**Background**
A firm that rents equipment to canteens, caterers and event kitchens needs a floor-standing automatic drum cooking machine. A heated drum turns and tumbles stir-fried dishes, so one cook can look after several machines. Units change sites every few weeks, are hosed down in a hurry and get leaned on. Repairs happen on site.

**Goals**
- Cook batches of 0.5 to 3.5 kg, turning at any speed up to 45 rpm.
- Dose oil and three liquid seasonings by recipe, with at least 1.5 litres of each on board.
- Tip from any cooking position to pouring within 8 s, into a half-size gastronorm pan (325 x 265 x 65 mm) weighing up to 5 kg when full.
- Rinse the drum between dishes and let the cook spray down the rest.
- Let a technician change the drum's food-side parts without disturbing its drive.

**Constraints**
- 300 machines a year. Price to the rental firm: at most 6,000 euros. Dedicated tooling: at most 15,000 euros in all.
- Pass a doorway 850 mm wide; stand in a bay 1,000 mm deep, connection stubs included; reach no higher than 1,500 mm in any position.
- At most 130 kg, rolled by two people over uneven floors.
- Supply: 220 V, 50 Hz, single phase, 5 kW. Water: G1/2, 4 bar. Waste: DN40 push-fit socket, EN 1451.
- A cook may lean with 250 N on the drum's rim, on the structure round it or on a door handle.
- The drum must stay where it is if power fails. A stop control must be within reach.
- Steam, grease, salt and spray outside; cooking surfaces at up to 250 °C. Food must touch only food-safe surfaces.

---

**What 3.5 kg and a leaning cook ask for**

The food sets the pot's size. A pot of 300 mm bore and 300 mm depth, with its mouth 30° up, holds about 4.6 litres: a wedge of 3.9, plus 1.6 near the floor, less 0.9 for the rounded corner. At 50 rpm the wall's acceleration is 5.24² x 0.15 = 4.1 m/s², well under gravity, so food still falls and mixes.

The cook sets the strength. 250 N on the lip, up to 277 mm from the tilt axis, makes 69 N·m. The food itself makes only 3.5 x 9.81 x 0.224 = 8 N·m.

**Hanging the drum between a tower and a post**

The drum could hang from one side only. Then electric leads and dosing hoses would share one hollow shaft. Four hoses of 7 mm already need a circle of 17 mm, and the leads need about as much again, while the bore is only 22 mm. I therefore use two supports: a 250 mm wide tower on the left for the electrics, and a 40 mm post on the right for the liquids. The shroud, 420 mm across, has 20 mm to each.

The tilt axis is 1,018 mm above the floor. The basin's rim is 301 mm below it, and the coil box swings on a radius of 294 mm. The pot cooks at about 25° up, or at 30° and more with a full batch, and serves at 45° down. It is rinsed at 75° down, when water running down its rear wall leaves over the strainer and not over the receiving table.

**Holding 135° of tilt without a brake**

A linear actuator on a 100 mm crank would need 500 N at mid-travel for 50 N·m, but 1,300 N at the ends, where its lever shrinks to 38 mm. A worm reducer has the same lever everywhere and locks itself when power fails.

A 60 W motor with a 12.5:1 head drives an 80:1 worm. Torque is 0.19 x 12.5 x 0.9 x 80 x 0.35 = 60 N·m, and the drive is rated at 50. Speed is 3,000 / 1,000 = 3 rpm, or 18°/s. If the drum and pot weigh an estimated 30 kg with their centre 100 mm off the axis, they need 29 N·m; food brings that to 37.

The left trunnion runs in a flanged UCF207 unit. The right one runs in a plastic bush with about 0.3 mm of play, because folded and welded sheet sets its alignment.

**Turning the pot from behind**

Rollers under the rim would run in grease and would not hold the pot when it points down. A central spindle does, and keeps the mouth free. All the food at the wall needs 3.5 x 9.81 x 0.15 = 5 N·m; the 120 W gearmotor is rated at 10 and reaches 50 rpm.

Two 6205 bearings stand 49 mm apart. A cook on the lip, with pot and food, puts about 120 N·m on them, or some 2.8 kN on the front one. Its static rating is near 7.8 kN.

The pot's hub slides onto a keyed 22 mm nose. One cap with an M12 bolt holds it, and a disc spring keeps 4.5 kN on the joint as it heats and cools. A mica washer slows heat on its way to the bearings. With the nozzles and the cap off, a screw in the hub's M16 thread draws the pot away, and the spindle and motor stay put.

**Heating a moving wall**

Resistance elements on the pot would need slip rings. Induction needs no contact, and 5,000 / 220 = 23 A suits the supply. The pot must be magnetic, so it is 2 mm stainless 430 with a ceramic non-stick coat, rated to 400 °C. The coil's winding follows its lower corner at 12 mm, under the food at the cooking angles.

A hood and a screen keep the hot pot out of the cooling air. An infrared sensor holds the wall to 250 °C. A separate probe works a latching limiter, which drops the contactor at 290 °C.

**Dosing, water and waste**

Four cans of about 1.86 litres stand in the cabinet. Each feeds a diaphragm pump, a flow meter and a nozzle at the mouth. The wash jet stands in the strainer and opens only with the mouth right down. Water enters through a G1/2 tee with check valves, which also feeds the spray gun.

The electric leads pass through the left trunnion and hang in a loop in the tower. The dosing hoses pass through the right one and down the post. They don't share a passage in the drum's supports.

**A skin for 300 machines and hard floors**

Painted mild steel would cost less, but knocks and salt would soon reach the bare metal. The frame is 30 x 30 x 1.2 mm tube in stainless 304, sawn and welded. The panels are 0.8 to 1 mm sheet, laser-cut and folded, which asks for straight bends and relief at corners.

The price and the tooling limit decide the round shells. Drawing dies would have to be paid back over few machines, while spinning needs only a former. Pot, cans, front ring and the drum's rear cover are therefore all spun. Motors, reducer, bearings, coil, pumps and controls other than the main board are bought.

The castors carry 70 kg each. On an uneven floor, two wheels may take all of 130 kg, or 65 kg each if they share it evenly. Above 70 / 130 = 54% one is overloaded, so stronger castors are needed.

**Building and repairing it**

The frame, tower and basin are welded first. The drum is built on a bench without its shroud, slid into the tower bearing from the right, and closed in by the post. Leads and hoses follow, then the tilt drive and electrics. The shroud is slotted behind both trunnions, so it slides on over the wired drum, before the pot and covers.

For service, the nozzle plate, pot and fan plate come off; the shroud then slides forward and bares coil, sensors and hoses. The tilt axis stays in place.

**Check against the brief**

- Batch of 3.5 kg: the torque suffices, but the volume does so only with the mouth at least 30° up, and then barely. Spilling with full batches is to be tested, as are browning and mixing with small ones, which cover only part of the coil.
- 45 rpm: met, 3,000 / 60 = 50; smooth turning at low speed is to be tested.
- Four liquids of 1.5 litres: met, 1.86 each. Dosing accuracy, with thick sauces too, is to be tested.
- Pouring within 8 s: met; from 60° up to 45° down takes 105 / 18 = 5.8 s. How cleanly sticky food leaves is to be tested.
- Pan: met for size, on a table of 424 x 394 mm; the coil box passes about 41 mm above the pan. The full pan's 49 N makes about 60 MPa in the table's two 18 x 0.8 mm flanges, which bear some 200. A hand on the pan can be crushed there, so the drum tilts only while the cook holds a sprung black button on the tower's inner wall, below the stop button. Its contact enables the tilt driver, whatever the controller says. The other hand stays free, so a second button or a guard is needed. How far the drum runs on after release is to be measured.
- Rinsing, and the gun's reach: to be tested.
- Pot change without touching the drive: met, once the nozzles are off.
- Doorway: met, about 774 mm with the gun's hose, or 790 with the front castors swung outward.
- Depth: met, about 910 mm from hose to waste spigot.
- Height: met, about 1,350 mm at the drum's rear end, with the mouth right down.
- Mass: estimated at 100 to 115 kg, without the changes listed at the end; to be weighed with them. Rolling over uneven floors: to be tested with the stronger castors.
- Supply: not shown yet. At its full 5 kW the induction generator would leave nothing for the 24 V supply, which at 88% efficiency draws up to 350 / 0.88 = 400 W. The controller therefore holds the generator to 4.5 kW from the mains, which makes 4.9 kW in all. The 100 W left must cover errors of control and efficiency; the draw is to be measured, and the limit lowered if need be.
- Water and waste: met on fit, with a G1/2 thread and a 40 mm spigot, 50 mm long. The two supply hoses in the cabinet take 20 bar; the makers must confirm 4 for tee, valves, gun and the gun's hose.
- Lean on the rim: missed on rating. The cook's 69 N·m exceeds the tilt drive's 65 N·m peak, before the drum's own imbalance. Pressed at its side, the rim also turns, since the spin drive has no brake. With imbalance and food the reducer must hold 69 + 37 = 106 N·m: a larger size, to be proved at standstill, which costs room in the tower. A fixed bar round the mouth must keep the cook's weight off the turning rim; its longer lever adds to that sum. It may pass lower over the pan than the coil box does, and catch sauce as a pour begins; both are to be tried.
- Lean on the post: missed on stance; its foot is to be tested. Pushed sideways, the four foot bolts have a lever of only 17 mm to the post's outer edge and share 250 x 0.361 / 0.017 = 5.3 kN. A backward push at the top makes 270 N·m about the floor and may lift the front wheels. Not every site has a wall behind, and at the tower's top, 1,273 mm up, the push makes 318 N·m. With the rear wheels swung forward, even 115 kg at mid-depth resists with only 115 x 9.81 x 0.274 = 309 N·m. Screw-down feet outside the castors must widen the stance on every side, and fold in where the doorway asks for it; how far they reach, within the bay's 1,000 mm, is to be worked out after weighing.
- Lean on the door handle: 250 x 0.42 / 0.458 = 229 N sideways on each hinge pin; sag to be tested.
- Holding without power: the worm locks itself; to be tested under vibration.
- Stop control: met, a latching button on the tower's inner wall, 998 mm up and 81 mm behind the front.
- Hose-down and food safety: seals and coating to be tested. The rear louvres, IP54 at best, keep out splashes but not a hose, and must be changed for IPX5. The makers of pumps, meters and hoses must declare them fit for food. An empty pot may approach 340 °C, by estimate, before the limiter's cut takes effect. A PTFE coat, good for some 260 °C, might fume there and flake into food; the ceramic one is rated to 400 °C, but tends to lose its release sooner, so its life is to be tested. The cap's O-ring touches food too and is rated to only 260 °C; how hot it gets, away from the coil, is to be measured.
- Price and tooling: not costed; to be worked out before release. Laser-cut and spun shells, sawn tube and bought drives serve them.

The larger reducer, the bar, the feet, the second button or guard, and the new castors and louvres are not in the model below yet, and hold up its release.

design.py (build123d, millimetres) builds the pieces and their assembly, and ends with product, the parts list, where each made piece names the folder of its shop programs. Its other words: bodies: what moves as one, the first standing still; joins: how the copies of a body hold; joints: a tree, each at 0 in the pose drawn; holds_by: the pair that keeps a setting, or hand, or load; stops: copies that meet at the end of a range; couples: gears, screws, belts and cables; followers: pushed along until they touch; cables: drawn only; order: each copy with the way it comes from, and how far; show: about six seconds of the product at work; carries: the load of its use; yearly: how many are made in a year; spec: the ratings, loads, sizes and flows of such a product; drives: what moves each axis; tools: tool points with their payload; unit: two parts of one bought reducer or screw. Part 1 of 5:

FILE: design.py
import math

from build123d import *


X, Y, Z = Vector(1, 0, 0), Vector(0, 1, 0), Vector(0, 0, 1)


def facing(at, way, x=None):
    """A place whose z points along way."""
    return Location(Plane(at, x_dir=x, z_dir=way))


def polar(r, angle):
    return r * math.cos(math.radians(angle)), r * math.sin(math.radians(angle))


def grid(x, y):
    return [(a, b) for a in (-x, x) for b in (-y, y)]


# ---- Body. Its panels share one datum: the floor under the front left corner.
WIDTH = DEPTH = 750
BASE, APRON, RIM, KNEE, TOP = 85, 566, 717, 938, 1273
TOWER, LEAN = 250, 30
BROW = (TOP - KNEE) * math.tan(math.radians(LEAN))
THIN, SKIN, STOUT, PLATE, PAD_T = 0.8, 1, 2, 3, 5  # sheet gauges
SEAM = 0.5
CLEAR = {3: 3.4, 4: 4.5, 5: 5.5, 6: 6.6, 8: 9, 12: 13}
PITCH = {3: 0.5, 4: 0.7, 5: 0.8, 6: 1, 8: 1.25, 12: 1.75, 16: 2}
RIVET_HOLE, RIVET_HEAD, STUD_HOLE, VENT = 6, 1, 7, 4
CLINCH_HOLE, CLINCH_HOLE_M6, STANDOFF_HOLE, STUD_FLANGE = 5.4, 8.75, 4.2, 1
WELD_NUTS = {4: (9, 3.5, 6, 0.55), 8: (14, 6.5, 10.5, 0.9), 12: (19, 10, 14.8, 1.4)}  # DIN 929: across flats, height, hole in the sheet, height of the collar
FOAM, FOAM_W = 1.5, 6  # sealing tape, squeezed to the height of a rivet nut's head or a stud's flange

TUBE, TUBE_WALL, TUBE_R = 30, 1.2, 2  # welded frame
HALF = TUBE / 2
LEFT, MIDDLE, RIGHT = SKIN + RIVET_HEAD + HALF, TOWER - SKIN - HALF, WIDTH - SKIN - HALF
FRONT, JAMB, PROP, REAR = SKIN + HALF, 40, 245, DEPTH - SKIN - RIVET_HEAD - HALF
FLOOR = BASE + TUBE
FRONT_TOP, TOP_RAIL_FROM, DRIVE_RAIL_FROM = 936, 200, 330
SILL, SILL_LAP, SIDE_FROM = 180, 8, 23  # sill

FRONT_RIVETS, REAR_RIVETS, BASE_RIVET, TOP_RIVETS = (150, 520, 890), (150, 700, 1220), 375, (260, 500)  # left cover
LOW_RIVETS, HIGH_RIVETS = (200, 540), (590, 920, 1220)  # rear covers
SLOPE_RIVET = (109, 1095)
LEFT_HOLES = [*((FRONT, z) for z in FRONT_RIVETS), *((REAR, z) for z in REAR_RIVETS), (BASE_RIVET, BASE + HALF), *((y, TOP - SKIN - HALF) for y in TOP_RIVETS), SLOPE_RIVET]
LOW_HOLES = [(x, z) for x in (LEFT, MIDDLE, RIGHT) for z in LOW_RIVETS]
HIGH_HOLES = [(x, z) for x in (LEFT, MIDDLE) for z in HIGH_RIVETS]
REAR_FAN, SPEAKER, INLETS = (TOWER / 2, 760), (TOWER / 2, 1160), [(TOWER / 2, z) for z in (285, 445)]
LOUVRE, LOUVRE_FOOT, LOUVRE_RIM, SLAT, FILTER_T = 150, 3, 12, 10, 6  # splash guards over the fan and both inlets
TAPE_IN = 4  # from the tower's outline to the tape under its covers
FAN, FAN_DEPTH, FAN_PITCH, SPEAKER_PITCH = 120, 25, 105, 42
GRILLE_RINGS, GRILLE_SLOT, GRILLE_SPOKE = (29, 38, 47, 56), 6, 4
GLAND, CORD, EARTH_STUD, WATER_INLET = (120, 150), 14, (181, 150), (660, 150)  # in the sill
G_HALF = 20.96  # G1/2 pipe thread
GROMMET, GROMMET_HOLE = (395, 155), 25  # in the tower wall
STOP_BUTTON, TILT_BUTTON, STOP_HOLE = (81, 998), (81, 955), 22.2

PANEL_W, PANEL_FROM, PANEL_TO = 200, 137, 835
STRAP_W, STRAP_LAP, STRAP_STUDS = 40, 10, 100  # the end straps lap the panel's seam, as the uprights do at its sides
STRAP_ENDS = (PANEL_FROM - STRAP_LAP + STRAP_W / 2, PANEL_TO + STRAP_LAP - STRAP_W / 2)
STRAPS = [STRAP_ENDS[0] + (STRAP_ENDS[1] - STRAP_ENDS[0]) * k / 3 for k in range(4)]
SLOPE = facing((TOWER / 2, 0, KNEE), (0, *polar(1, 180 - LEAN)), X)
FASCIA_TOP, FASCIA_FOOT, FASCIA_SAG, FASCIA_WIDE, FASCIA_NARROW = 342, 53, 8, 188, 150
WINDOW, WINDOW_AT = (90, 158), 192  # 7 inch screen
SCREEN_HOLE, SCREEN_FLANGE, SCREEN_STUDS = (100, 168), (116, 204), grid(50, 96)  # the fascia laps the glass all round

CASTORS = [(70, 69), (707, 69), (70, 680), (707, 680)]
CASTOR_H, WHEEL_D, WHEEL_W, TRAIL = BASE - PAD_T, 63, 28, 31
PAD_MARGIN = 40

# ---- Basin and cabinet
BOWL_X, BOWL_Y = (280, 710), (50, 695)
BOWL_HIGH, BOWL_LOW, BOWL_SUMP = 580, 560, 450  # the floor falls to the drain
BOWL_LINE = [(BOWL_Y[1], RIM - SKIN), (BOWL_Y[1], BOWL_LOW), (BOWL_SUMP, BOWL_LOW), (BOWL_Y[0], BOWL_HIGH), (BOWL_Y[0], RIM - SKIN)]
LEDGE_Z, LEDGE_LEG, LEDGE_L = 600, 16, 610
TRAY_W, TABLE_Y, TABLE_H = 424, (53, 447), 18  # table and strainer fill the bowl, so neither can slide
STRAINER_Y, STRAINER_FRONT, STRAINER_BACK = (450, 690), 60, 90
STRAINER_HOLE, STRAINER_PITCH, STRAINER_COUNT = 6, 22, (18, 10)
TRAY_X = (sum(BOWL_X) - TRAY_W) / 2
# The wash jet stands in the strainer's front row of holes, under the lowered mouth. Its flat fan of 25 degrees reaches from the cap down the pot's rear wall
JET_AT = ((sum(BOWL_X) - STRAINER_PITCH) / 2, (sum(STRAINER_Y) - STRAINER_PITCH * (STRAINER_COUNT[1] - 1)) / 2)
JET, JET_STEM, JET_LEAN, JET_HOLE = Pos(*JET_AT, BOWL_LOW), 60, 8, 20
JET_THREAD, GASKET, SQUEEZED = 13.16, 1.5, 1.2  # G1/4; its washer, free and fitted
DRAIN, DRAIN_BORE, DRAIN_L = (495, 560), 34, 50
WASTE_PIPE, WASTE_OUTLET, WASTE_IN, WASTE_OUT = 40, (DRAIN[0], 150), 40, 50  # spigot in the sill for a DN40 push-fit socket, EN 1451
TAP = facing((722, 0, 658), -Y, X)
TAP_SOCKET, TAP_PIPE, TAP_RUN, TAP_DROP, TAP_BEND = 26, 8, 110, 140, 24  # a welded pipe brings the tap's joint down into the cabinet
HOSE, TAIL, TAIL_L = 14, 8, 16  # braided water hose and its tails
LINE, LINE_TAIL, LINE_TAIL_L, LINE_BEND = 7, 4.2, 12, 21.5  # braided dosing hose 4 x 7, its tails and its least bend

DOOR_X, DOOR_Z, DOOR_T = (251, 747), (86, 543), 20
PIVOT, PIN, PIN_L, BUSH, DOOR_SWING = (737, 10), 6, 10, 8, 192
HINGE_Z, PAD_PIN = DOOR_Z[1] + 1.5, (CASTORS[1][1] - PIVOT[1], PIVOT[0] - CASTORS[1][0])
HINGE_SCREWS, HINGE_SLOT = [(RIGHT + side * 7, 558.5) for side in (-1, 1)], 7.5  # the slots let the plate down onto the door
HANDLE, HANDLE_PITCH, HANDLE_L, HANDLE_W, HANDLE_H = (317, 320), 256, 285, 32, 36
CATCH, CATCH_PITCH = facing((300, JAMB - HALF, APRON - TUBE), -Z, -X), 35

CANS, CAN_D, CAN_H = [(410, 290), (410, 130), (570, 130), (570, 290)], 140, 125  # 1.8 litres each
RACK_X, RACK_Y, RACK_H = (325, 655), (50, 370), 65
BRACKET_Y, BRACKET_TOP, BRACKET_T, BRACKET_FLANGE = 440, 410, 1.5, 25  # pump bracket
PUMPS = [facing((x, BRACKET_Y, 270), -Y, X) for x in (370, 450, 530, 610)]
METERS = [pump * Pos(0, 115) for pump in PUMPS]
SOLENOID = facing((570, BRACKET_Y + BRACKET_T, 215), Y, -X)
PUMP_HOLES, PORT_OUT, FOOT_T = [(-25, 0), (25, 0)], 24, 3

# ---- Drum. In its frame y is up and z runs along the pot, from where the two axes cross.
AXIS_X, AXIS_Y, AXIS_Z = 480, 440, 1018
RAISED, MOUTH_UP, MOUTH_DOWN = 25, 60, 75  # at the lower end the lip is over the strainer
SWING = (MOUTH_UP + MOUTH_DOWN) / 2
DRUM = Pos(AXIS_X, AXIS_Y, AXIS_Z) * Rot(90 - RAISED, 0, 0)
SHROUD_R, SHROUD_BACK, SHROUD_FRONT = 210, -147, 165
DRUM_BACK, SKIRT_R, SKIRT_L = -150, SHROUD_R + 2.5, 9  # the rear cover's skirt laps the shroud
DRUM_GASKET = 3  # under the skirt; the shroud's edge squeezes it to 2
RING_SHOULDER, RING_FACE, RING_R = 171, 204, 182
RING_BORE, RING_NECK, RING_UPSTAND = 156, 162, 12  # a gutter behind the collar leads drips round the pot
RING_SLANT = math.degrees(math.atan2(SHROUD_R - RING_R, RING_FACE - RING_SHOULDER))
AIR_HOLES, AIR_HOLE = [(angle, z) for angle in (246, 262, 278, 294) for z in (20, -20, 60, 100)], GROMMET_HOLE
OUTLET_ANGLES, OUTLET, OUTLET_Z = [270 + side * (2 + 3.5 * k) for side in (-1, 1) for k in range(5)], (44, 7), -111  # in the shroud's underside, which faces down at every tilt
BOX_W, BOX_FLOOR = 300, -260
BOX_LINE = [(-140, 170), (-223, 170), (BOX_FLOOR, 138), (BOX_FLOOR, -20), (-148, -140)]
COIL_FAN = facing((0, BOX_FLOOR, (BOX_LINE[2][1] + BOX_LINE[3][1]) / 2), Y, X)
FAN_PLATE, FAN_PLATE_HOLES = (280, 148), grid(128, 58)
CAP_END, CAP_TIP, CAP_ROOT = -319, 58, 186  # rear cover
CAP_SCREWS = [polar(198, 30 + 60 * k) for k in range(6)]
CAP_VENT_ANGLES, CAP_VENT, CAP_VENT_R = [270 + side * (14 + 13 * k) for side in (-1, 1) for k in range(3)], 12, (70, 84)  # on the underside only
WEEP, COWL_WEEP_ANGLE, CRADLE_WEEP = 8, 40, (0, -183)  # drains at the lowest points of cowl and rear cover
COWL_TIP, COWL_RIM, COWL_GAP, COWL_SCREWS = 63, 112, 9, [polar(40, 90 + 120 * k) for k in range(3)]  # roofs the vents while the mouth is down

CRADLE_BACK, CRADLE_R = DRUM_BACK + SKIN, 207.5  # the cradle and all that it carries
CRADLE_FACE = CRADLE_BACK + PLATE
CHEEK_X, CHEEK_W, CHEEK_END = 200, 116, 42
SLOT_COVER_R = SHROUD_R - SKIN - 0.3  # the shroud is slotted behind each trunnion, so that it slides off the hung drum; a cover on each cheek lies under the slot
TAB_ANGLES, TAB_W, TAB_R, TAB_SCREW = (70, 110, 250, 290), 24, 208.6, -127
CRADLE_WINDOWS, CRADLE_WINDOW = [polar(135, 60 * k) for k in range(6)], 56
RIB_Y, RIB_H, RIB_END, RIB_FLAT = 42, 45, 22, 60
CRADLE_EARTH = (-130, -60)
RAIL_X, RAIL_Y, RAIL_LEG, RAIL_END = 140, -110, 23, 150
COIL_GAPS = dict(mica=8, former=9, winding=12, ferrites=18, back=23)  # from the pot's outside to each layer
COIL_AT, COIL_SIZE, COIL_EYE = -5, (200, 126), (94, 20)  # round the pot's corner, under the pool at every cooking tilt
COIL_Z, COIL_FLANGE, COIL_BOSS, COIL_SCREWS = (-100, RAIL_END), 3, 7, (-60, 130)
TERMINAL_X, TERMINAL_Z, TERMINAL_BOX, TERMINAL_WALL, BARRIER = -95, -73, (62, 22, 37), 3, 8  # the coil's sealed terminal box, with a chamber for each pole
TERMINAL_PITCH, TERMINAL_BOSS, TERMINAL_GLAND, LID_SCREWS = 32, 3, (14, 12), (-92, -71)
COIL_SCREW_X = RAIL_X + 14
HOOD_R, HOOD_Z, HOOD_NOTCH, HOOD_HUB_HOLE, DRIVER_HOLE = RAIL_X + RAIL_LEG, (CRADLE_FACE + RIB_H, 196), (-80, 178), 56, 12  # hood, screen and coil shut the pot off from the cooling air
MAT_T, MAT_FROM, MAT_END = 6, -90, 140
PYROMETER_Z, PYROMETER_THREAD, PYROMETER_LIFT = 28, 12, 12  # it looks at the ring of wall that the coil's front turns heat
PROBE_Z, PROBE_TIP = 14, 4  # the limiter's probe rubs its track bright, so it slides on a ring of its own, outside the infrared sensor's spot
SENSOR_FEET = [Rot(0, 0, angle) * facing((0, HOOD_R + THIN, z), Y, X) for angle, z in ((0, PYROMETER_Z), (45, PROBE_Z))]
PYROMETER, PROBE = (foot * Pos(0, 0, PYROMETER_LIFT + BRACKET_T) for foot in SENSOR_FEET)
LINE_Z, LINE_R, LINE_PITCH, SADDLE_W, SADDLE_H = 95, 176, LINE + 0.2, 12, 18  # the dosing hoses run over the mat, in saddles on the hood
SADDLE_SEATS = [Rot(0, 0, angle) * facing((HOOD_R + THIN, aside, LINE_Z), X, Z) for angle, aside in ((45, 0), (0, 40))]

POT_R, POT_FLOOR, POT_MOUTH, POT_CORNER, POT_HOLE = 150, -76, 224, 100, 30
COLLAR_FLAT, COLLAR_EDGE, COLLAR_T = 158, 209, 1.5
BLADE_ANGLE, BLADE_FROM, BLADE_TO, BLADE_H = 147, 75, 160, 16  # it starts at that radius and ends at that height
POT_CAP_D, POT_CAP_H, POT_CAP_CROWN = 90, 7, 72
POT_CAP_HEX, POT_CAP_HEX_H = 18, 6  # for a socket on an extension
CAP_BOLT, CAP_BOLT_L, CAP_THREAD_L = 12, 25, 20  # M12, in one piece with the cap; it is tightened with 15 N m and yields at about 45
CONE_ANGLE, CONE_FLAT, CONE_VENT = 20, 29, 55
HUB_END, HUB_D, HUB_FLANGE, HUB_KEYWAY_END, JACK = -119, 46, 84, -91, 16  # an M16 screw in the hub's mouth draws the pot off and carries it
WASHER_T, DISC_SPRING = 2, (22.4, 45, 1.75)  # DIN 2093 B45, 3.05 high when free; the cap draws it flat with 4.5 kN
NOSE, NOSE_END, SEAL_LAND, JOURNAL = 22, -86, 30, 25  # spindle
BEARING_D, BEARING_W, BEARINGS, SPINDLE_END = 52, 15, (-151, -200), -206  # two 6205
HOUSING_NOSE, HOUSING_FRONT, HOUSING_FLANGE, HOUSING_BODY, HOUSING_END = 66, -126, 104, 76, -204
HOUSING_SCREWS = [polar(45, 45 + 90 * k) for k in range(4)]
FLANGE_SCREWS = [polar(32, 90 * k) for k in range(4)]
FLANGE_D, FLANGE_T, FLANGE_SINK, FLANGE_SINK_D = 124, 12, 5.5, 10  # motor flange
SPIN_MOTOR = dict(side=90, gear=60, motor=38, bolts=104, bolt=6, pilot=46, shaft=15, key=(5, 5, 20))
TILT_MOTOR = dict(side=80, gear=50, motor=62, bolts=94, bolt=5, pilot=50, shaft=12, key=(4, 4, 16))
MOTOR_SHAFT, MOTOR_KEY_AT = 32, 20
KEY_DEPTH = {4: (2.5, 1.8), 5: (3, 2.3), 6: (3.5, 2.8), 8: (4, 3.3)}  # DIN 6885: in the shaft, in the hub
NOSE_KEY, NOSE_KEY_AT = (6, 6, 16), -109
PIN_DEPTH, NOSE_THREAD, HOUSING_THREAD = 8.5, 18, 12  # depths of blind holes
SLIP = 0.04  # taken off a shaft or spigot that slides into its bore

NOZZLE_ANGLES, NOZZLE_D, NOZZLE_AT, NOZZLE_TIP = [90 + 6.5 * (k - 1.5) for k in range(4)], 6, 191, (123, 217)
NOZZLE_RISE, NOZZLE_HOOK, NOZZLE_BENDS, UNION_THREAD = 16, 118, (12, 20), 10
RING_SEAT = facing((NOZZLE_AT, 0, RING_FACE - (NOZZLE_AT - RING_R) / math.tan(math.radians(RING_SLANT))), (polar(1, RING_SLANT)[0], 0, polar(1, RING_SLANT)[1]), Y)
UNION = RING_SEAT * Pos(0, 0, SKIN)
NOZZLE_PLATE_W, NOZZLE_PLATE_ARC, NOZZLE_SCREW_ANGLES = 22, 35, (75, 105)
UNION_HOLE, UNION_NECK = 17, 6  # the plate lifts off with its unions, whose nuts and hoses pass the ring's holes

# ---- Tilt axis. The trunnions' z runs outward from the cradle's cheeks; their x points to the coil.
TRUNNIONS = [facing((side * CHEEK_X, 0, 0), X * side, -Y) for side in (-1, 1)]
TRUNNION_FLANGE, TRUNNION_FLANGE_T, TRUNNION_COLLAR, TRUNNION_NECK, TRUNNION_SPIGOT, TRUNNION_BORE = 64, 12, 38, 18, 28, 22
TRUNNION_SCREWS, TRUNNION_PINS, TRUNNION_PIN_L = [polar(25, 45 + 90 * k) for k in range(4)], [(-25, 0), (25, 0)], 12  # screwed from outside
LEFT_JOURNAL, LEFT_SHOULDER, OUTPUT, LEFT_END = 35, 140, 25, 249
CABLE_WINDOW, CABLE_WINDOW_W, CABLE_WINDOW_FLOOR, LINER = (98, 132), 20, 4, 1.5  # lined with rubber
TILT_KEY, TILT_KEY_AT = (8, 7, 80), 207
RIGHT_JOURNAL, RIGHT_END = 30, 41
RIGHT_LAND, BUSH_PLAY = 27, 0.25  # beyond the seal's land the journal is thinner: its bush is pressed in, grows when warm and is set in line only by folded and welded sheet
SEAL_W, SEAL_RING_L, SEAL_RING_BACK, SMALL_SEAL = 7, 10, 2, 47
POST_BUSH, POST_SPIGOT = (34, 10), (42, 10)  # diameter and length; one ring carries the bush and its seal
V_RING_W, WEAR_RING = 6, (38, 58, 6)  # the tower's seal bears on a flat face, so it needs no centring
DRIVE_X, DRIVE_PLATE, BEARING_BOLTS = 228, (210, 170), grid(46, 46)  # UCF207
BEARING_PINS, GRUBS = [(-52, 0), (52, 0)], (-60, 60)
HAT_X, HAT_LEG, HAT_FOOT, HAT_H, HAT_BOLTS = 136, 75, 100, 120, grid(89, 40)
REDUCER_W, REDUCER_PILOT, WORM_AT, REDUCER_INPUT = 85, 70, 50, 80  # size 050
REDUCER_SCREWS = [polar(42.5, 90 * k) for k in range(4)]
SWITCH_X = HAT_X - REDUCER_W - PLATE
CAM_X, CAM_T, CAM_HUB, CAM_TOP, CAM_CREST, CAM_FLANK, OVERRUN = 37, 10, 24, 48, 2, 44.5, 4
CAM_HALF = REDUCER_SCREWS[0][0] * math.cos(math.radians(SWING + OVERRUN)) - 6.5  # its flank meets an M8 head
ROLLER_R, ROLLER_ANGLE, ROLLER, SWITCH_T = 48.4, 71, (12.89, 14.77), 10.3  # V3 roller switch
SWITCH_HOLES = [(-11.1, 5.15), (11.1, -5.15)]
BRIDGE_X, BRIDGE_UP, BRIDGE_W, BRIDGE_SCREWS, SENSOR_SCREWS = 23, 54, 32, [(-8, 68), (8, 68)], [(-10, 0), (10, 0)]


def on_axis(x, way=1):
    """A place on the tilt axis, its z along the axis and its y up."""
    return facing((x, AXIS_Y, AXIS_Z), X * way, Y * way)


SWITCHES = [on_axis(x, way) * Rot(0, 0, ROLLER_ANGLE) * Pos(-ROLLER[0], -ROLLER_R - ROLLER[1]) for x, way in ((SWITCH_X, -1), (SWITCH_X - SWITCH_T, 1))]
REDUCER = on_axis(HAT_X - REDUCER_W / 2)
WORM = REDUCER * facing((REDUCER_INPUT, WORM_AT, 0), -X, Y)
CLIP_BORE, CLIP_H, CLIP_REACH, CLIP_LEGS = 16, 10.3, 17, 1.8  # P-clips squeeze the leads through the trunnion at both ends of their loop
LEAD_LEAN = 3  # the leads lean off the cheek, so that their bend clears the trunnion's mouth
RAIL_CLIP, CHEEK_CLIP = facing((MIDDLE - HALF, 560, AXIS_Z - DRIVE_PLATE[1] / 2 - HALF), -X, Z), facing((PLATE - CHEEK_X, CLIP_REACH, -50), X, Y)

# ---- Post and spray gun
POST_X, POST_LIP = 710, 24
POST = [(265, RIM), (370, 1078), (527, 1078), (527, 812), (565, 770), (570, 770), (570, RIM)]
POST_LEAN = math.degrees(math.atan2(POST[1][0] - POST[0][0], POST[1][1] - POST[0][1]))
POST_SCREWS = [(285, 731), (332, 893), (382, 1063), (512, 1063), (512, 893), (555, 731)]
FOOT_PLATE, FOOT_BOLTS, FOOT_X, LINE_HOLE = 6, (300, 380, 480, 540), 732, 18
LINE_HOLE_PITCH = 30
LINE_HOLES = [(FOOT_X, AXIS_Y + side * LINE_HOLE_PITCH / 2) for side in (-1, 1)]  # each for two dosing hoses
GUN_OUT = 21
GUN = Pos((POST_X + WIDTH) / 2, *POST[0]) * Rot(-POST_LEAN, 0, 0) * Pos(0, -GUN_OUT, 303)

# ---- Electrical chassis
CHASSIS_X, CHASSIS_Y, CHASSIS_Z = TOWER - SKIN - 21, (170, 690), (190, 850)
CHASSIS_RAILS, CHASSIS_SCREWS = (CHASSIS_Z[0] + 12, CHASSIS_Z[1] - 12), (CHASSIS_Y[0] + 12, sum(CHASSIS_Y) / 2, CHASSIS_Y[1] - 12)
CHASSIS_SEATS = [facing((CHASSIS_X, y, z), -X) for z in CHASSIS_RAILS for y in CHASSIS_SCREWS]


def on_chassis(y, z):
    return facing((CHASSIS_X - STOUT, y, z), -X, -Y)


GENERATOR, GENERATOR_HOLES = on_chassis(535, 700), grid(115, 108)
CONTACTOR, FUSES, MAINS_BLOCK, BLOCK_HOLES = on_chassis(570, 470), on_chassis(570, 330), on_chassis(570, 225), [(-38, 0), (38, 0)]
LIMITER, LIMITER_H = on_chassis(430, 520), 56
EARTH_BAR, BAR_WAYS, BAR_H = on_chassis(460, 225), (-20, -10, 0, 10, 20), 15
DRIVERS, DRIVER_HOLES = [on_chassis(280, 600), on_chassis(280, 480)], [(-56, 0), (56, 0)]
SUPPLY, SUPPLY_HOLES = on_chassis(300, 330), grid(75, 25)
BOARD_SIZE, BOARD_CORNER, BOARD_T, BOARD_LIFT, BOARD_HOLES = (170, 110), 3, 1.6, 8, [(x, y) for x in (-80, 0, 80) for y in (-50, 50)]
BOARD = on_chassis(283, 755) * Pos(0, 0, BOARD_LIFT)
SOCKET_ROWS = {  # keyed XH sockets and their pins, along the board's upper and lower edge; spare pins keep neighbours' plugs from being swapped
    40: {"rear fan": 2, "generator": 3, "coil fan": 2, "coil sensor": 4, "infrared": 6, "angle": 3, "end up": 2, "end down": 2, "screen": 4, "stop": 5, "limiter": 7},
    -40: {"supply": 2, "switched": 4, "contactor": 3, "tilt": 5, "spin": 5, "valve": 2, **{f"pump {k}": 2 for k in range(1, 5)}, **{f"meter {k}": 3 for k in range(1, 5)}}}
SOCKET_PITCH, SOCKET_ENDS = 2.5, 4
SOCKETS = {name: (-76 + sum(SOCKET_PITCH * n + SOCKET_ENDS for n in list(row.values())[:k]) + (SOCKET_PITCH * pins + SOCKET_ENDS) / 2, y) for y, row in SOCKET_ROWS.items() for k, (name, pins) in enumerate(row.items())}
UNIT_SEATS = [unit * Pos(*hole) for unit, holes in [(GENERATOR, GENERATOR_HOLES), *((block, BLOCK_HOLES) for block in (CONTACTOR, FUSES, MAINS_BLOCK, EARTH_BAR, LIMITER)), *((driver, DRIVER_HOLES) for driver in DRIVERS)] for hole in holes]


# ---- Features that many pieces share. Those that return nothing work on the part that is being built.
def block(x, y, z, mode=Mode.ADD):
    """A box between pairs of coordinates."""
    with Locations((sum(x) / 2, sum(y) / 2, sum(z) / 2)):
        Box(x[1] - x[0], y[1] - y[0], z[1] - z[0], mode=mode)


def rod(at, way, d, length, mode=Mode.ADD):
    with Locations(facing(at, way)):
        Cylinder(d / 2, length, align=(Align.CENTER, Align.CENTER, Align.MIN), mode=mode)


def holes(places, d, depth):
    """Holes along z of each place, depth to either side of it."""
    with Locations(*places):
        Hole(d / 2, depth)


def outline(points):
    with BuildSketch() as sketch:
        Polygon(*points, align=None)
    return sketch.sketch


def turn(points, place=Pos(), mode=Mode.ADD):
    """Revolves a section of (radius, height) points about z of the place."""
    revolve((place * Rot(90, 0, 0) * outline(points)).faces(), Axis(place), mode=mode)


def hexagon(across, z, height, mode=Mode.ADD):
    with BuildSketch(Plane.XY.offset(z)) as sketch:
        RegularPolygon(across / 2, 6, major_radius=False)
    extrude(sketch.sketch, height, mode=mode)


def blind_hole(place, d, depth):
    """A drilled hole that runs down from the place and ends in a point of 118 degrees."""
    turn([(0, 0), (0, -depth - 0.3 * d), (d / 2, -depth), (d / 2, 0)], place, Mode.SUBTRACT)


def tapped_hole(place, d, depth):
    blind_hole(place, d - PITCH[d], depth + 2 * PITCH[d])
    holes([place], d, depth)


def keyseat(shaft, key, at):
    """The pocket for a parallel key in the +x side of a shaft along z."""
    with BuildSketch(Plane((shaft / 2 - KEY_DEPTH[key[0]][0], 0, at), Z, X)) as slot:
        SlotOverall(key[2], key[0])
    extrude(slot.sketch, key[1], mode=Mode.SUBTRACT)


def keyway(bore, key, z):
    block((0, bore / 2 + KEY_DEPTH[key[0]][1]), (-key[0] / 2, key[0] / 2), z, Mode.SUBTRACT)


def key_place(shaft, key, at):
    return facing((shaft / 2 - KEY_DEPTH[key[0]][0], 0, at), X, Z)


def beside(points, t):
    """The line that runs t to the left of the given one."""
    line = [Vector(p) for p in points]
    lefts = [Z.cross(b - a).normalized() for a, b in zip(line, line[1:])]
    return [p + (a + b) * (t / (1 + a.dot(b))) for p, a, b in zip(line, [lefts[0], *lefts], [*lefts, lefts[-1]])]


def strip(points, t, radii=None):
    """The section of a folded or spun sheet: one face runs through the points and the metal lies to their left. Inside radii are t unless given."""
    line, back = [Vector(p) for p in points], beside(points, t)
    with BuildSketch() as section:
        Polygon(*line, *back[::-1], align=None)
        for i, r in enumerate(radii or [t] * (len(line) - 2), 1):
            leftward = (line[i] - line[i - 1]).cross(line[i + 1] - line[i]).Z > 0
            inner, outer = (back[i], line[i]) if leftward else (line[i], back[i])
            fillet(section.vertices().sort_by_distance(inner)[0], r)
            fillet(section.vertices().sort_by_distance(outer)[0], r + t)
    return section.sketch


def fold(plane, points, t, width):
    """A strip of that section, from the plane along its normal."""
    extrude((plane * strip(points, t)).faces(), width, dir=plane.z_dir)


def spin(points, t, radii):
    revolve((Plane.XZ * strip(points, t, radii)).faces(), Axis.Z)


def flange(height, ears=(0, 0), lip=0, end_height=None):
    """A side of a tray. Ears lengthen it to close a corner; a lip turns in from its edge."""
    return height, end_height or height, ears, lip


def tray(plane, corners, t, flanges):
    """A sheet on the plane, with flanges folded up along its normal. The corners are outside sizes, counter-clockwise; flanges are numbered by the corner they start from."""
    corners, count, bend = [Vector(p) for p in corners], len(corners), 2 * t
    ways = [(corners[(i + 1) % count] - corners[i]).normalized() for i in range(count)]
    inset = [bend * (i in flanges) for i in range(count)]
    floor = [corners[i] + (ways[i - 1] * inset[i] - ways[i] * inset[i - 1]) / ways[i].cross(ways[i - 1]).Z for i in range(count)]
    extrude((plane * outline(floor)).faces(), t, dir=plane.z_dir)
    for i, (first, last, ears, lip) in flanges.items():
        length, edge = (floor[(i + 1) % count] - floor[i]).length, plane.location * facing(floor[i], Z, ways[i])
        across, wall = edge * Plane.YZ.location, edge * Pos(0, t - bend) * Plane.XZ.location
        fold(Plane(across), [(-bend, 2 * bend), (-bend, 0), (t, 0)], t, length)
        a, b = -ears[0], length + ears[1]
        top = [(b, first - bend), (a, first - bend)] if lip else [(b, last), (a, first)]
        if lip:
            fold(Plane(across), [(lip - bend, first), (-bend, first), (-bend, first - bend - t)], t, length)
        extrude((wall * outline([(a, bend), (b, bend), *top])).faces(), t, dir=Plane(wall).z_dir)


def closed(t, over):
    """Ears of a flange that covers its neighbours' ends, or stands behind them."""
    return (2 * t, 2 * t) if over else (t - 0.2, t - 0.2)


def grille():
    """Ring slots over a 120 fan, too narrow for a finger, with the fan's screw holes."""
    with BuildSketch() as slots:
        for r in GRILLE_RINGS[::-1]:
            Circle(r)
            Circle(r - GRILLE_SLOT, mode=Mode.SUBTRACT)
        for angle in (45, 135):
            Rectangle(2 * FAN, GRILLE_SPOKE, angle, mode=Mode.SUBTRACT)
        with GridLocations(FAN_PITCH, FAN_PITCH, 2, 2):
            Circle(CLEAR[4] / 2)
    return slots.sketch


def span(x, y, mode=Mode.ADD):
    """A rectangle between pairs of coordinates, in the sketch that is being built."""
    with Locations((sum(x) / 2, sum(y) / 2)):
        Rectangle(x[1] - x[0], y[1] - y[0], mode=mode)


def pierce(points, d):
    with Locations(*points):
        Circle(d / 2, mode=Mode.SUBTRACT)


def across_y(y):
    """The plane at that y whose sketch reads x and z, and whose normal points to the front."""
    return Plane.XZ.offset(-y)


# ---- Frame. Each tube runs along its own z; holes are (along, side, diameter) through one wall.
def tube(length, wall_holes=()):
    with BuildPart() as bar:
        with BuildSketch():
            RectangleRounded(TUBE, TUBE, TUBE_R)
            RectangleRounded(TUBE - 2 * TUBE_WALL, TUBE - 2 * TUBE_WALL, TUBE_R - TUBE_WALL, mode=Mode.SUBTRACT)
        extrude(amount=length)
        for along, side, d in wall_holes:
            holes([facing(side * HALF + Z * along, side)], d, 2 * TUBE_WALL)
    return bar.part


def vented(length):
    return tube(length, [(length / 2, Y, VENT)])


def riveted(heights, side, start=FLOOR):
    return [(z - start, side, RIVET_HOLE) for z in heights]


def make_left_base_rail():
    return tube(REAR - FRONT + TUBE, riveted([BASE_RIVET], -X, FRONT - HALF))


def make_middle_base_rail():
    return tube(REAR - FRONT + TUBE)


def make_right_base_rail():
    return vented(REAR - JAMB - TUBE)


def make_cabinet_cross_rail():
    return vented(RIGHT - MIDDLE)


def make_tower_cross_rail():
    return vented(MIDDLE - LEFT - TUBE)


def make_front_left_upright():
    return tube(FRONT_TOP - FLOOR, riveted(FRONT_RIVETS, -X))


def make_front_middle_upright():
    return tube(FRONT_TOP - FLOOR)


def make_rear_left_upright():
    return tube(TOP - SKIN - FLOOR, riveted(REAR_RIVETS, -X) + riveted(LOW_RIVETS + HIGH_RIVETS, Y))


def make_rear_middle_upright():
    return tube(TOP - SKIN - FLOOR, riveted(LOW_RIVETS + HIGH_RIVETS, Y))


def make_rear_right_upright():
    return tube(RIM - SKIN - FLOOR, riveted(LOW_RIVETS, Y))


def make_post_upright():
    return vented(RIM - SKIN - FLOOR)


def make_door_upright():
    with BuildPart() as upright:
        add(tube(APRON - FLOOR))
        holes([facing((x - RIGHT, -HALF, z - FLOOR), -Y) for x, z in HINGE_SCREWS], RIVET_HOLE, 2 * TUBE_WALL)
    return upright.part


def make_top_rail():
    return tube(REAR - HALF - TOP_RAIL_FROM, riveted(TOP_RIVETS, -X, TOP_RAIL_FROM))


def make_lower_drive_rail():
    return vented(REAR - FRONT - TUBE)


def make_upper_drive_rail():
    return tube(REAR - HALF - DRIVE_RAIL_FROM)


def make_door_rail():
    with BuildPart() as rail:
        add(tube(RIGHT - HALF - TOWER))
        holes([facing((7.4 - HALF, -HALF, CATCH.position.X - TOWER + side * CATCH_PITCH / 2), -Y) for side in (-1, 1)], 2.3, 2 * TUBE_WALL)  # pilots for the catch
    return rail.part


def make_post_rail():
    with BuildPart() as rail:
        add(tube(REAR - PROP - TUBE))
        for side, d in ((-1, CLEAR[6]), (1, 12)):  # the post's bolts go in through the lower wall
            holes([facing((FOOT_X - RIGHT, side * HALF, y - PROP - HALF), Y) for y in FOOT_BOLTS], d, 2 * TUBE_WALL)
        holes([facing((x - RIGHT, 0, y - PROP - HALF), Y) for x, y in LINE_HOLES], LINE_HOLE + 1, TUBE)
    return rail.part


def castor_pad(x, y, pin=None):
    """A corner plate round a castor's stem, reaching x and y to the frame's edges."""
    with BuildPart() as pad:
        with BuildSketch() as flat:
            span((-PAD_MARGIN, x), (-PAD_MARGIN, y))
            fillet(flat.vertices(), 4)
            pierce([(0, 0)], WELD_NUTS[12][2])
            if pin:
                pierce([pin], PIN)
        extrude(amount=PAD_T)
    return pad.part


def make_left_pad():
    return castor_pad(CASTORS[0][0] - LEFT + HALF, CASTORS[0][0] - LEFT + HALF)


def make_rear_pad():
    return castor_pad(RIGHT + HALF - CASTORS[3][0] - 1, REAR + HALF - CASTORS[3][1] - 1)


def make_pivot_pad():
    return castor_pad(CASTORS[1][1] - 2, RIGHT + HALF - CASTORS[1][0] - 1, PAD_PIN)


def make_floor():
    with BuildPart() as floor:
        with BuildSketch():
            span((LEFT - HALF, RIGHT + HALF), (FRONT - HALF, REAR + HALF))
            span((MIDDLE + HALF, WIDTH), (0, JAMB - HALF), Mode.SUBTRACT)
            with Locations(*[(x, y) for x in (LEFT, MIDDLE) for y in (FRONT, REAR)], (RIGHT, JAMB), (RIGHT, PROP), (RIGHT, REAR)):
                Rectangle(TUBE + 4, TUBE + 4, mode=Mode.SUBTRACT)  # clear of the uprights' welds
        extrude(amount=THIN)
    return floor.part


# ---- Tower
def tower_side(inset):
    """The tower's front, slope and top, so far inside their outer faces."""
    return beside([(DEPTH, TOP), (BROW, TOP), (0, KNEE), (0, BASE)], inset)


def make_tower_front():
    with BuildPart() as front:
        fold(Plane.YZ, tower_side(0), SKIN, TOWER)
        with BuildSketch(Plane.XZ):
            span(((TOWER - PANEL_W) / 2, (TOWER + PANEL_W) / 2), (PANEL_FROM, PANEL_TO))
        extrude(amount=-SKIN, mode=Mode.SUBTRACT)
        with BuildSketch(Plane(SLOPE * Pos(0, WINDOW_AT))):
            Rectangle(*SCREEN_HOLE)
        extrude(amount=-SKIN, mode=Mode.SUBTRACT)
    return front.part


def make_tower_wall():
    with BuildPart() as wall:
        with BuildSketch() as flat:
            Polygon(*tower_side(SKIN), (JAMB - HALF, BASE), (JAMB - HALF, FLOOR + THIN), (REAR + HALF, FLOOR + THIN), (REAR + HALF, APRON), (DEPTH, APRON), align=None)
            fillet([flat.vertices().sort_by_distance(p)[0] for p in tower_side(SKIN)[1:3]], SKIN)
            pierce([(AXIS_Y, AXIS_Z)], WEAR_RING[0] + 2)
            pierce([STOP_BUTTON, TILT_BUTTON], STOP_HOLE)
            pierce([GROMMET], GROMMET_HOLE)
        extrude(amount=SKIN)
    return wall.part


def make_tower_panel():
    with BuildPart() as panel:
        with BuildSketch():
            RectangleRounded(PANEL_W - 4 * SEAM, PANEL_TO - PANEL_FROM - 4 * SEAM, 1)
        extrude(amount=SKIN)
    return panel.part


def make_panel_strap():
    with BuildPart() as strap:
        with BuildSketch():
            span((LEFT + HALF - TOWER / 2, MIDDLE - HALF - TOWER / 2), (-STRAP_W / 2, STRAP_W / 2))
            pierce([(-STRAP_STUDS / 2, 0), (STRAP_STUDS / 2, 0)], STUD_HOLE)
        extrude(amount=PLATE)
    return strap.part


def make_fascia():
    with BuildPart() as fascia:
        with BuildSketch() as flat:
            with BuildLine():
                Polyline((FASCIA_NARROW / 2, FASCIA_FOOT), (FASCIA_WIDE / 2, FASCIA_TOP), (-FASCIA_WIDE / 2, FASCIA_TOP), (-FASCIA_NARROW / 2, FASCIA_FOOT))
                ThreePointArc((-FASCIA_NARROW / 2, FASCIA_FOOT), (0, FASCIA_FOOT - FASCIA_SAG), (FASCIA_NARROW / 2, FASCIA_FOOT))
            make_face()
            fillet(flat.vertices(), 2)
            with Locations((0, WINDOW_AT)):
                Rectangle(*WINDOW, mode=Mode.SUBTRACT)
        extrude(amount=SKIN)
    return fascia.part


def make_slope_strip():
    outer, inner = tower_side(SKIN), tower_side(SKIN + TUBE)
    with BuildPart() as backing:  # carries the left cover's tape between upright and top rail
        with BuildSketch() as flat:
            Polygon(*outer, *inner[::-1], align=None)
            fillet([flat.vertices().sort_by_distance(p)[0] for p in outer[1:3]], SKIN)
            span((0, TOP_RAIL_FROM), (FRONT_TOP, TOP), Mode.INTERSECT)
            pierce([SLOPE_RIVET], RIVET_HOLE)
        extrude(amount=STOUT)
    return backing.part


def make_left_cover():
    with BuildPart() as cover:
        with BuildSketch() as flat:
            Polygon(*tower_side(SKIN + SEAM), (DEPTH, BASE), align=None)
            fillet(flat.vertices(), 2)
            pierce(LEFT_HOLES, CLEAR[5])
        extrude(amount=THIN)
    return cover.part


def make_cover_gasket():
    with BuildPart() as tape:
        with BuildSketch():
            for inset, mode in ((TAPE_IN, Mode.ADD), (TAPE_IN + FOAM_W, Mode.SUBTRACT)):
                _, brow, knee, _ = tower_side(inset)
                Polygon((DEPTH - inset, TOP - inset), brow, knee, (inset, BASE + inset), (DEPTH - inset, BASE + inset), align=None, mode=mode)
        extrude(amount=FOAM)
    return tape.part


def make_screen_gasket():
    with BuildPart() as tape:
        with BuildSketch():
            Rectangle(SCREEN_HOLE[0] + 2 * (1 + FOAM_W), SCREEN_HOLE[1] + 2 * (1 + FOAM_W))
            Rectangle(SCREEN_HOLE[0] + 2, SCREEN_HOLE[1] + 2, mode=Mode.SUBTRACT)
        extrude(amount=FOAM)
    return tape.part


def rear_tape(low, high, foot):
    """Tape round the tower's back, between two heights; foot: the width of its lower run."""
    with BuildPart() as tape:
        with BuildSketch():
            span((TAPE_IN, TOWER - TAPE_IN), (low, high))
            span((TAPE_IN + FOAM_W, TOWER - TAPE_IN - FOAM_W), (low + foot, high - FOAM_W), Mode.SUBTRACT)
        extrude(amount=FOAM)
    return tape.part


def make_lower_rear_gasket():
    return rear_tape(SILL, APRON - TAPE_IN, 0)  # below it the cover laps the sill


def make_upper_rear_gasket():
    return rear_tape(APRON + TAPE_IN, TOP - TAPE_IN, FOAM_W)


def make_lower_rear_cover():
    with BuildPart() as cover:
        with BuildSketch() as flat:
            span((SKIN + SEAM, WIDTH - SKIN - SEAM), (SILL - SILL_LAP, APRON - SEAM))
            fillet(flat.vertices(), 2)
            pierce(LOW_HOLES, CLEAR[5])
            with Locations(*INLETS):
                add(grille(), mode=Mode.SUBTRACT)  # cooling air comes in here, through louvres and filters
        extrude(amount=THIN)
    return cover.part


def make_upper_rear_cover():
    with BuildPart() as cover:
        with BuildSketch() as flat:
            span((SKIN + SEAM, TOWER - SKIN - SEAM), (APRON, TOP - SKIN - SEAM))
            fillet(flat.vertices(), 2)
            pierce(HIGH_HOLES, CLEAR[5])
            with Locations(REAR_FAN):
                add(grille(), mode=Mode.SUBTRACT)
            with Locations(SPEAKER):
                pierce(grid(SPEAKER_PITCH / 2, SPEAKER_PITCH / 2), CLEAR[3])
                pierce([(0, 0), *(polar(8, 60 * k) for k in range(6)), *(polar(16, 30 * k) for k in range(12))], 4)
        extrude(amount=THIN)
    return cover.part


def make_sill():
    with BuildPart() as sill:
        with BuildSketch():
            span((LEFT - HALF, RIGHT + HALF), (BASE, SILL))
            pierce([GLAND], 25.5)
            pierce([WATER_INLET], 21.5)
            pierce([WASTE_OUTLET], WASTE_PIPE + 0.2)
        extrude(amount=SKIN)
    return sill.part


def make_side_panel():
    with BuildPart() as panel:
        with BuildSketch():
            span((SIDE_FROM, DEPTH), (BASE, APRON - 2 * SEAM))
        extrude(amount=SKIN)
    return panel.part


# ---- Basin
def make_deck():
    with BuildPart() as deck:
        down, drop = Plane((0, 0, RIM), Y, -Z), RIM - APRON  # its sketch reads y and x
        sides = {1: flange(drop, (0, 2 * SKIN)), 2: flange(drop, closed(SKIN, False)), 3: flange(drop, (2 * SKIN, 0), JAMB - HALF - SKIN)}
        tray(down, [(0, TOWER), (DEPTH, TOWER), (DEPTH, WIDTH), (0, WIDTH)], SKIN, sides)
        with BuildSketch(down):
            span(BOWL_Y, BOWL_X)
            with Locations(*[(y, FOOT_X) for y in FOOT_BOLTS]):
                Circle(CLEAR[6] / 2)
            with Locations(*[(y, x) for x, y in LINE_HOLES]):
                Circle(LINE_HOLE / 2 + SEAM)
        extrude(amount=SKIN, mode=Mode.SUBTRACT)
        holes([TAP], 21.5, 2 * SKIN)
    return deck.part


def make_bowl():
    with BuildPart() as bowl:
        fold(Plane.YZ.offset(BOWL_X[0]), BOWL_LINE, SKIN, BOWL_X[1] - BOWL_X[0])
        holes([Pos(*DRAIN, BOWL_LOW)], DRAIN_BORE, 2 * SKIN)
        holes([JET], 13.5, 2 * SKIN)
    return bowl.part


def make_bowl_side():
    with BuildPart() as side:
        with BuildSketch() as flat:
            Polygon(*beside(BOWL_LINE, SKIN)[::-1], align=None)
            fillet(flat.vertices().group_by(Axis.X)[0].sort_by(Axis.Y)[:1] + flat.vertices().group_by(Axis.X)[-1].sort_by(Axis.Y)[:1], 2 * SKIN)
        extrude(amount=SKIN)
    return side.part


def make_ledge():
    with BuildPart() as ledge:
        fold(across_y(LEDGE_L / 2), [(LEDGE_LEG, 0), (0, 0), (0, -LEDGE_LEG)], SKIN, LEDGE_L)
    return ledge.part


def make_table():
    with BuildPart() as table:
        tray(Plane.XY, [(0, 0), (TRAY_W, 0), (TRAY_W, TABLE_Y[1] - TABLE_Y[0]), (0, TABLE_Y[1] - TABLE_Y[0])], THIN, {i: flange(TABLE_H, closed(THIN, i % 2 == 0)) for i in range(4)})
    return table.part


def make_strainer():
    length, over, behind = STRAINER_Y[1] - STRAINER_Y[0], closed(THIN, True), closed(THIN, False)
    with BuildPart() as strainer:
        sides = {0: flange(STRAINER_FRONT, over), 1: flange(STRAINER_FRONT, behind, end_height=STRAINER_BACK), 2: flange(STRAINER_BACK, over), 3: flange(STRAINER_BACK, behind, end_height=STRAINER_FRONT)}
        tray(Plane.XY, [(0, 0), (TRAY_W, 0), (TRAY_W, length), (0, length)], THIN, sides)
        with Locations((TRAY_W / 2, length / 2)):
            with GridLocations(STRAINER_PITCH, STRAINER_PITCH, *STRAINER_COUNT):
                Hole(STRAINER_HOLE / 2, 2 * THIN)
        holes([Pos(JET_AT[0] - TRAY_X, JET_AT[1] - STRAINER_Y[0])], JET_HOLE, 2 * THIN)  # it lifts off over the jet
    return strainer.part


TAP_PATH = [Vector(0, 0, 4 - SKIN - TAP_SOCKET), Vector(0, 0, -TAP_RUN), Vector(0, -TAP_DROP, -TAP_RUN)]


def make_tap_pipe():
    with BuildPart() as pipe:
        with BuildLine() as path:
            FilletPolyline(*TAP_PATH, radius=TAP_BEND)
        with BuildSketch(Plane(TAP_PATH[0])):
            Circle(TAP_PIPE / 2)
            Circle(TAP_PIPE / 2 - 1, mode=Mode.SUBTRACT)
        sweep(path=path.wire())
    return pipe.part


# ---- Door and cabinet
def make_door():
    with BuildPart() as door:
        face = Plane((0, 0, 0), Z, Y)  # its sketch reads z and x
        tray(face, [(DOOR_Z[0], DOOR_X[0]), (DOOR_Z[1], DOOR_X[0]), (DOOR_Z[1], DOOR_X[1]), (DOOR_Z[0], DOOR_X[1])], SKIN, {i: flange(DOOR_T, closed(SKIN, i % 2 == 0)) for i in range(4)})
        holes([Pos(*PIVOT, z) for z in DOOR_Z], BUSH, 2 * SKIN)
        holes([facing((HANDLE[0], 0, HANDLE[1] + side * HANDLE_PITCH / 2), Y) for side in (-1, 1)], CLEAR[4], 2 * SKIN)
    return door.part


def make_door_lug():
    with BuildPart() as lug:  # backs the flange round each bush
        with BuildSketch() as flat:
            span((-32, 8), (-8, 9))
            fillet(flat.vertices(), 2)
            pierce([(0, 0)], BUSH)
        extrude(amount=PLATE)
    return lug.part


def make_hinge_plate():
    left, width, back = RIGHT - HALF + TUBE_R - PIVOT[0], TUBE - 2 * TUBE_R, JAMB - HALF - RIVET_HEAD - PIVOT[1]
    with BuildPart() as plate:
        fold(Plane.YZ.offset(left), [(-8, 0), (back, 0), (back, APRON - SEAM - HINGE_Z)], PLATE, width)
        fillet(plate.edges().filter_by(Axis.Z).group_by(Axis.Y)[0], 6)
        holes([Pos()], PIN, PLATE)
        with BuildSketch(across_y(back)):
            with Locations(*[(x - PIVOT[0], z - HINGE_Z) for x, z in HINGE_SCREWS]):
                SlotOverall(HINGE_SLOT, CLEAR[4], rotation=90)
        extrude(amount=PLATE, mode=Mode.SUBTRACT)
    return plate.part


def make_strike():
    foot = STOUT + SKIN + HALF - JAMB
    with BuildPart() as strike:  # magnetic 430 for the catch
        fold(Plane.YZ.offset(-15), [(foot, -38), (foot, -18), (0, -18), (0, 0)], STOUT, 30)
    return strike.part


def make_can_rack():
    with BuildPart() as rack:
        fold(across_y(RACK_Y[1]), [(RACK_X[1], 0), (RACK_X[1], RACK_H), (RACK_X[0], RACK_H), (RACK_X[0], 0)], SKIN, RACK_Y[1] - RACK_Y[0])
        holes([Pos(*can, RACK_H) for can in CANS], CAN_D + 2, 2 * SKIN)
    return rack.part


CAN_LINE, CAN_RADII = [(0, 0), (CAN_D / 2, 0), (CAN_D / 2, CAN_H)], [8]
LID_LINE, LID_RADII = [(5, 0), (CAN_D / 2 + 3, 0), (CAN_D / 2 + 3, 14)], [2 * THIN]


def make_can():
    with BuildPart() as can:
        spin(CAN_LINE, THIN, CAN_RADII)
    return can.part


def make_can_lid():
    with BuildPart() as lid:  # the suction line passes through its middle
        spin(LID_LINE, THIN, LID_RADII)
    return lid.part


PUMP_SEATS = [unit * Pos(*hole) for unit in (*PUMPS, *METERS, SOLENOID) for hole in PUMP_HOLES]


def make_pump_bracket():
    back = BRACKET_Y + BRACKET_FLANGE
    with BuildPart() as bracket:
        fold(Plane.XY.offset(FLOOR + THIN), [(RACK_X[0], back), (RACK_X[0], BRACKET_Y), (RACK_X[1], BRACKET_Y), (RACK_X[1], back)], BRACKET_T, BRACKET_TOP - FLOOR - THIN)
        holes(PUMP_SEATS, CLINCH_HOLE, 2 * BRACKET_T)
    return bracket.part

def make_chassis_rail():
    with BuildPart() as rail:  # a channel between the tower's middle uprights
        fold(across_y(REAR - HALF), [(HALF, HALF), (0, HALF), (0, -HALF), (HALF, -HALF)], BRACKET_T, REAR - FRONT - TUBE)
        holes([facing((0, y, 0), X) for y in CHASSIS_SCREWS], CLINCH_HOLE, 2 * BRACKET_T)
    return rail.part


def make_chassis():
    with BuildPart() as chassis:
        with BuildSketch(Plane.YZ.offset(CHASSIS_X - STOUT)) as flat:
            span(CHASSIS_Y, CHASSIS_Z)
            fillet(flat.vertices(), 5)
        extrude(amount=STOUT)
        holes(CHASSIS_SEATS, CLEAR[5], 2 * STOUT)
        holes(UNIT_SEATS, CLINCH_HOLE, 2 * STOUT)
        holes([SUPPLY * Pos(*hole) for hole in SUPPLY_HOLES], CLEAR[4], 2 * STOUT)
        holes([BOARD * Pos(*hole, -BOARD_LIFT) for hole in BOARD_HOLES], STANDOFF_HOLE, 2 * STOUT)
    return chassis.part


def make_controller_board():
    with BuildPart() as board:
        with BuildSketch():
            RectangleRounded(*BOARD_SIZE, BOARD_CORNER)
            pierce(BOARD_HOLES, 3.2)
        extrude(amount=BOARD_T)
    return board.part


# ---- Post
def make_post():
    deep = WIDTH - SKIN - POST_X
    sides = {0: flange(deep, lip=POST_LIP), 3: flange(deep, (STOUT, STOUT - 0.2), POST_LIP), 4: flange(deep, (2 * STOUT, 1.4)), 5: flange(deep, (1.4, 0), POST_LIP)}
    with BuildPart() as post:
        tray(Plane.XY, POST[::-1], STOUT, sides)
        block((0, DEPTH), (RIM - POST_LIP, RIM), (0, deep), Mode.SUBTRACT)  # the front lip ends level with the deck
        holes([Pos(AXIS_Y, AXIS_Z)], POST_SPIGOT[0] + 0.2, 2 * STOUT)
        holes([Pos(*screw, deep) for screw in POST_SCREWS], CLINCH_HOLE, 2 * STOUT)
    return post.part


HEEL_RUN = Vector(POST[4]) - Vector(POST[3])


def make_post_heel():
    deep = WIDTH - SKIN - POST_X - STOUT
    with BuildPart() as heel:
        with BuildSketch():
            span((-3, HEEL_RUN.length + 4), (0, deep))
            span((HEEL_RUN.length - 3, HEEL_RUN.length + 4), (deep - 5, deep), Mode.SUBTRACT)  # clear of the lower lip
        extrude(amount=STOUT)
    return heel.part


def make_post_foot():
    with BuildPart() as foot:
        with BuildSketch() as flat:
            span((POST_X + STOUT, WIDTH - 4), (POST[0][0] + 4, POST[-1][0] - STOUT))
            fillet(flat.vertices(), 3)
            pierce([(FOOT_X, y) for y in FOOT_BOLTS], 6)  # M6
            pierce(LINE_HOLES, LINE_HOLE)
        extrude(amount=FOOT_PLATE)
    return foot.part


def make_post_cover():
    with BuildPart() as cover:
        with BuildSketch() as flat:
            Polygon(*POST[::-1], align=None)
            fillet(flat.vertices().filter_by_position(Axis.Y, POST[3][1], POST[1][1]), 3)
            pierce(POST_SCREWS, CLEAR[4])
        extrude(amount=SKIN)
    return cover.part


def make_gun_holder():
    with BuildPart() as holder:
        fold(Plane.YZ.offset(-17), [(GUN_OUT, -25), (GUN_OUT, 0), (-17, 0)], PLATE, 34)
        holes([Pos()], 21, 2 * PLATE)
        block((-7, 7), (-20, 0), (-PLATE, 0), Mode.SUBTRACT)  # the hose slips in here
    return holder.part


# ---- Shroud and coil box
TAB_SEATS = [Rot(0, 0, angle) * facing((SHROUD_R, 0, TAB_SCREW), X) for angle in TAB_ANGLES]
AIR_SEATS = [Rot(0, 0, angle) * facing((SHROUD_R, 0, z), X) for angle, z in AIR_HOLES]
OUTLET_SEATS = [Rot(0, 0, angle) * facing((SHROUD_R, 0, OUTLET_Z), X, Z) for angle in OUTLET_ANGLES]
SHROUD_SLOT = TRUNNION_FLANGE + 1
UNIONS = [Rot(0, 0, angle) * UNION for angle in NOZZLE_ANGLES]
NOZZLE_SCREWS = [Rot(0, 0, angle) * UNION for angle in NOZZLE_SCREW_ANGLES]


def make_shroud():
    with BuildPart() as shroud:
        with BuildSketch(Plane.XY.offset(SHROUD_BACK)):
            Circle(SHROUD_R)
            Circle(SHROUD_R - SKIN, mode=Mode.SUBTRACT)
        extrude(amount=SHROUD_FRONT - SHROUD_BACK)
        holes(TRUNNIONS, SHROUD_SLOT, TRUNNION_NECK)
        block((-SKIRT_R, SKIRT_R), (-SHROUD_SLOT / 2, SHROUD_SLOT / 2), (DRUM_BACK, 0), Mode.SUBTRACT)
        with BuildSketch(*map(Plane, OUTLET_SEATS)):
            SlotOverall(*OUTLET)
        extrude(amount=2 * SKIN, both=True, mode=Mode.SUBTRACT)
        holes(TAB_SEATS, CLEAR[4], 2 * SKIN)
        holes(AIR_SEATS, AIR_HOLE, 2 * SKIN)
    return shroud.part


SLOT_COVER_ARC = 2 * math.degrees(math.acos(CHEEK_X / (SLOT_COVER_R - SKIN)))  # both edges stand on the cheek


def make_slot_cover():
    with BuildPart() as cover:
        with BuildSketch(Plane.XZ.rotated((0, 0, -SLOT_COVER_ARC / 2))):
            span((SLOT_COVER_R - SKIN, SLOT_COVER_R), (SHROUD_BACK, CHEEK_END))
        revolve(axis=Axis.Z, revolution_arc=SLOT_COVER_ARC)
        holes(TRUNNIONS[1:], SHROUD_SLOT, TRUNNION_NECK)
    return cover.part


RING_PLACE = Pos(0, 0, RING_FACE) * Rot(180, 0, 0)
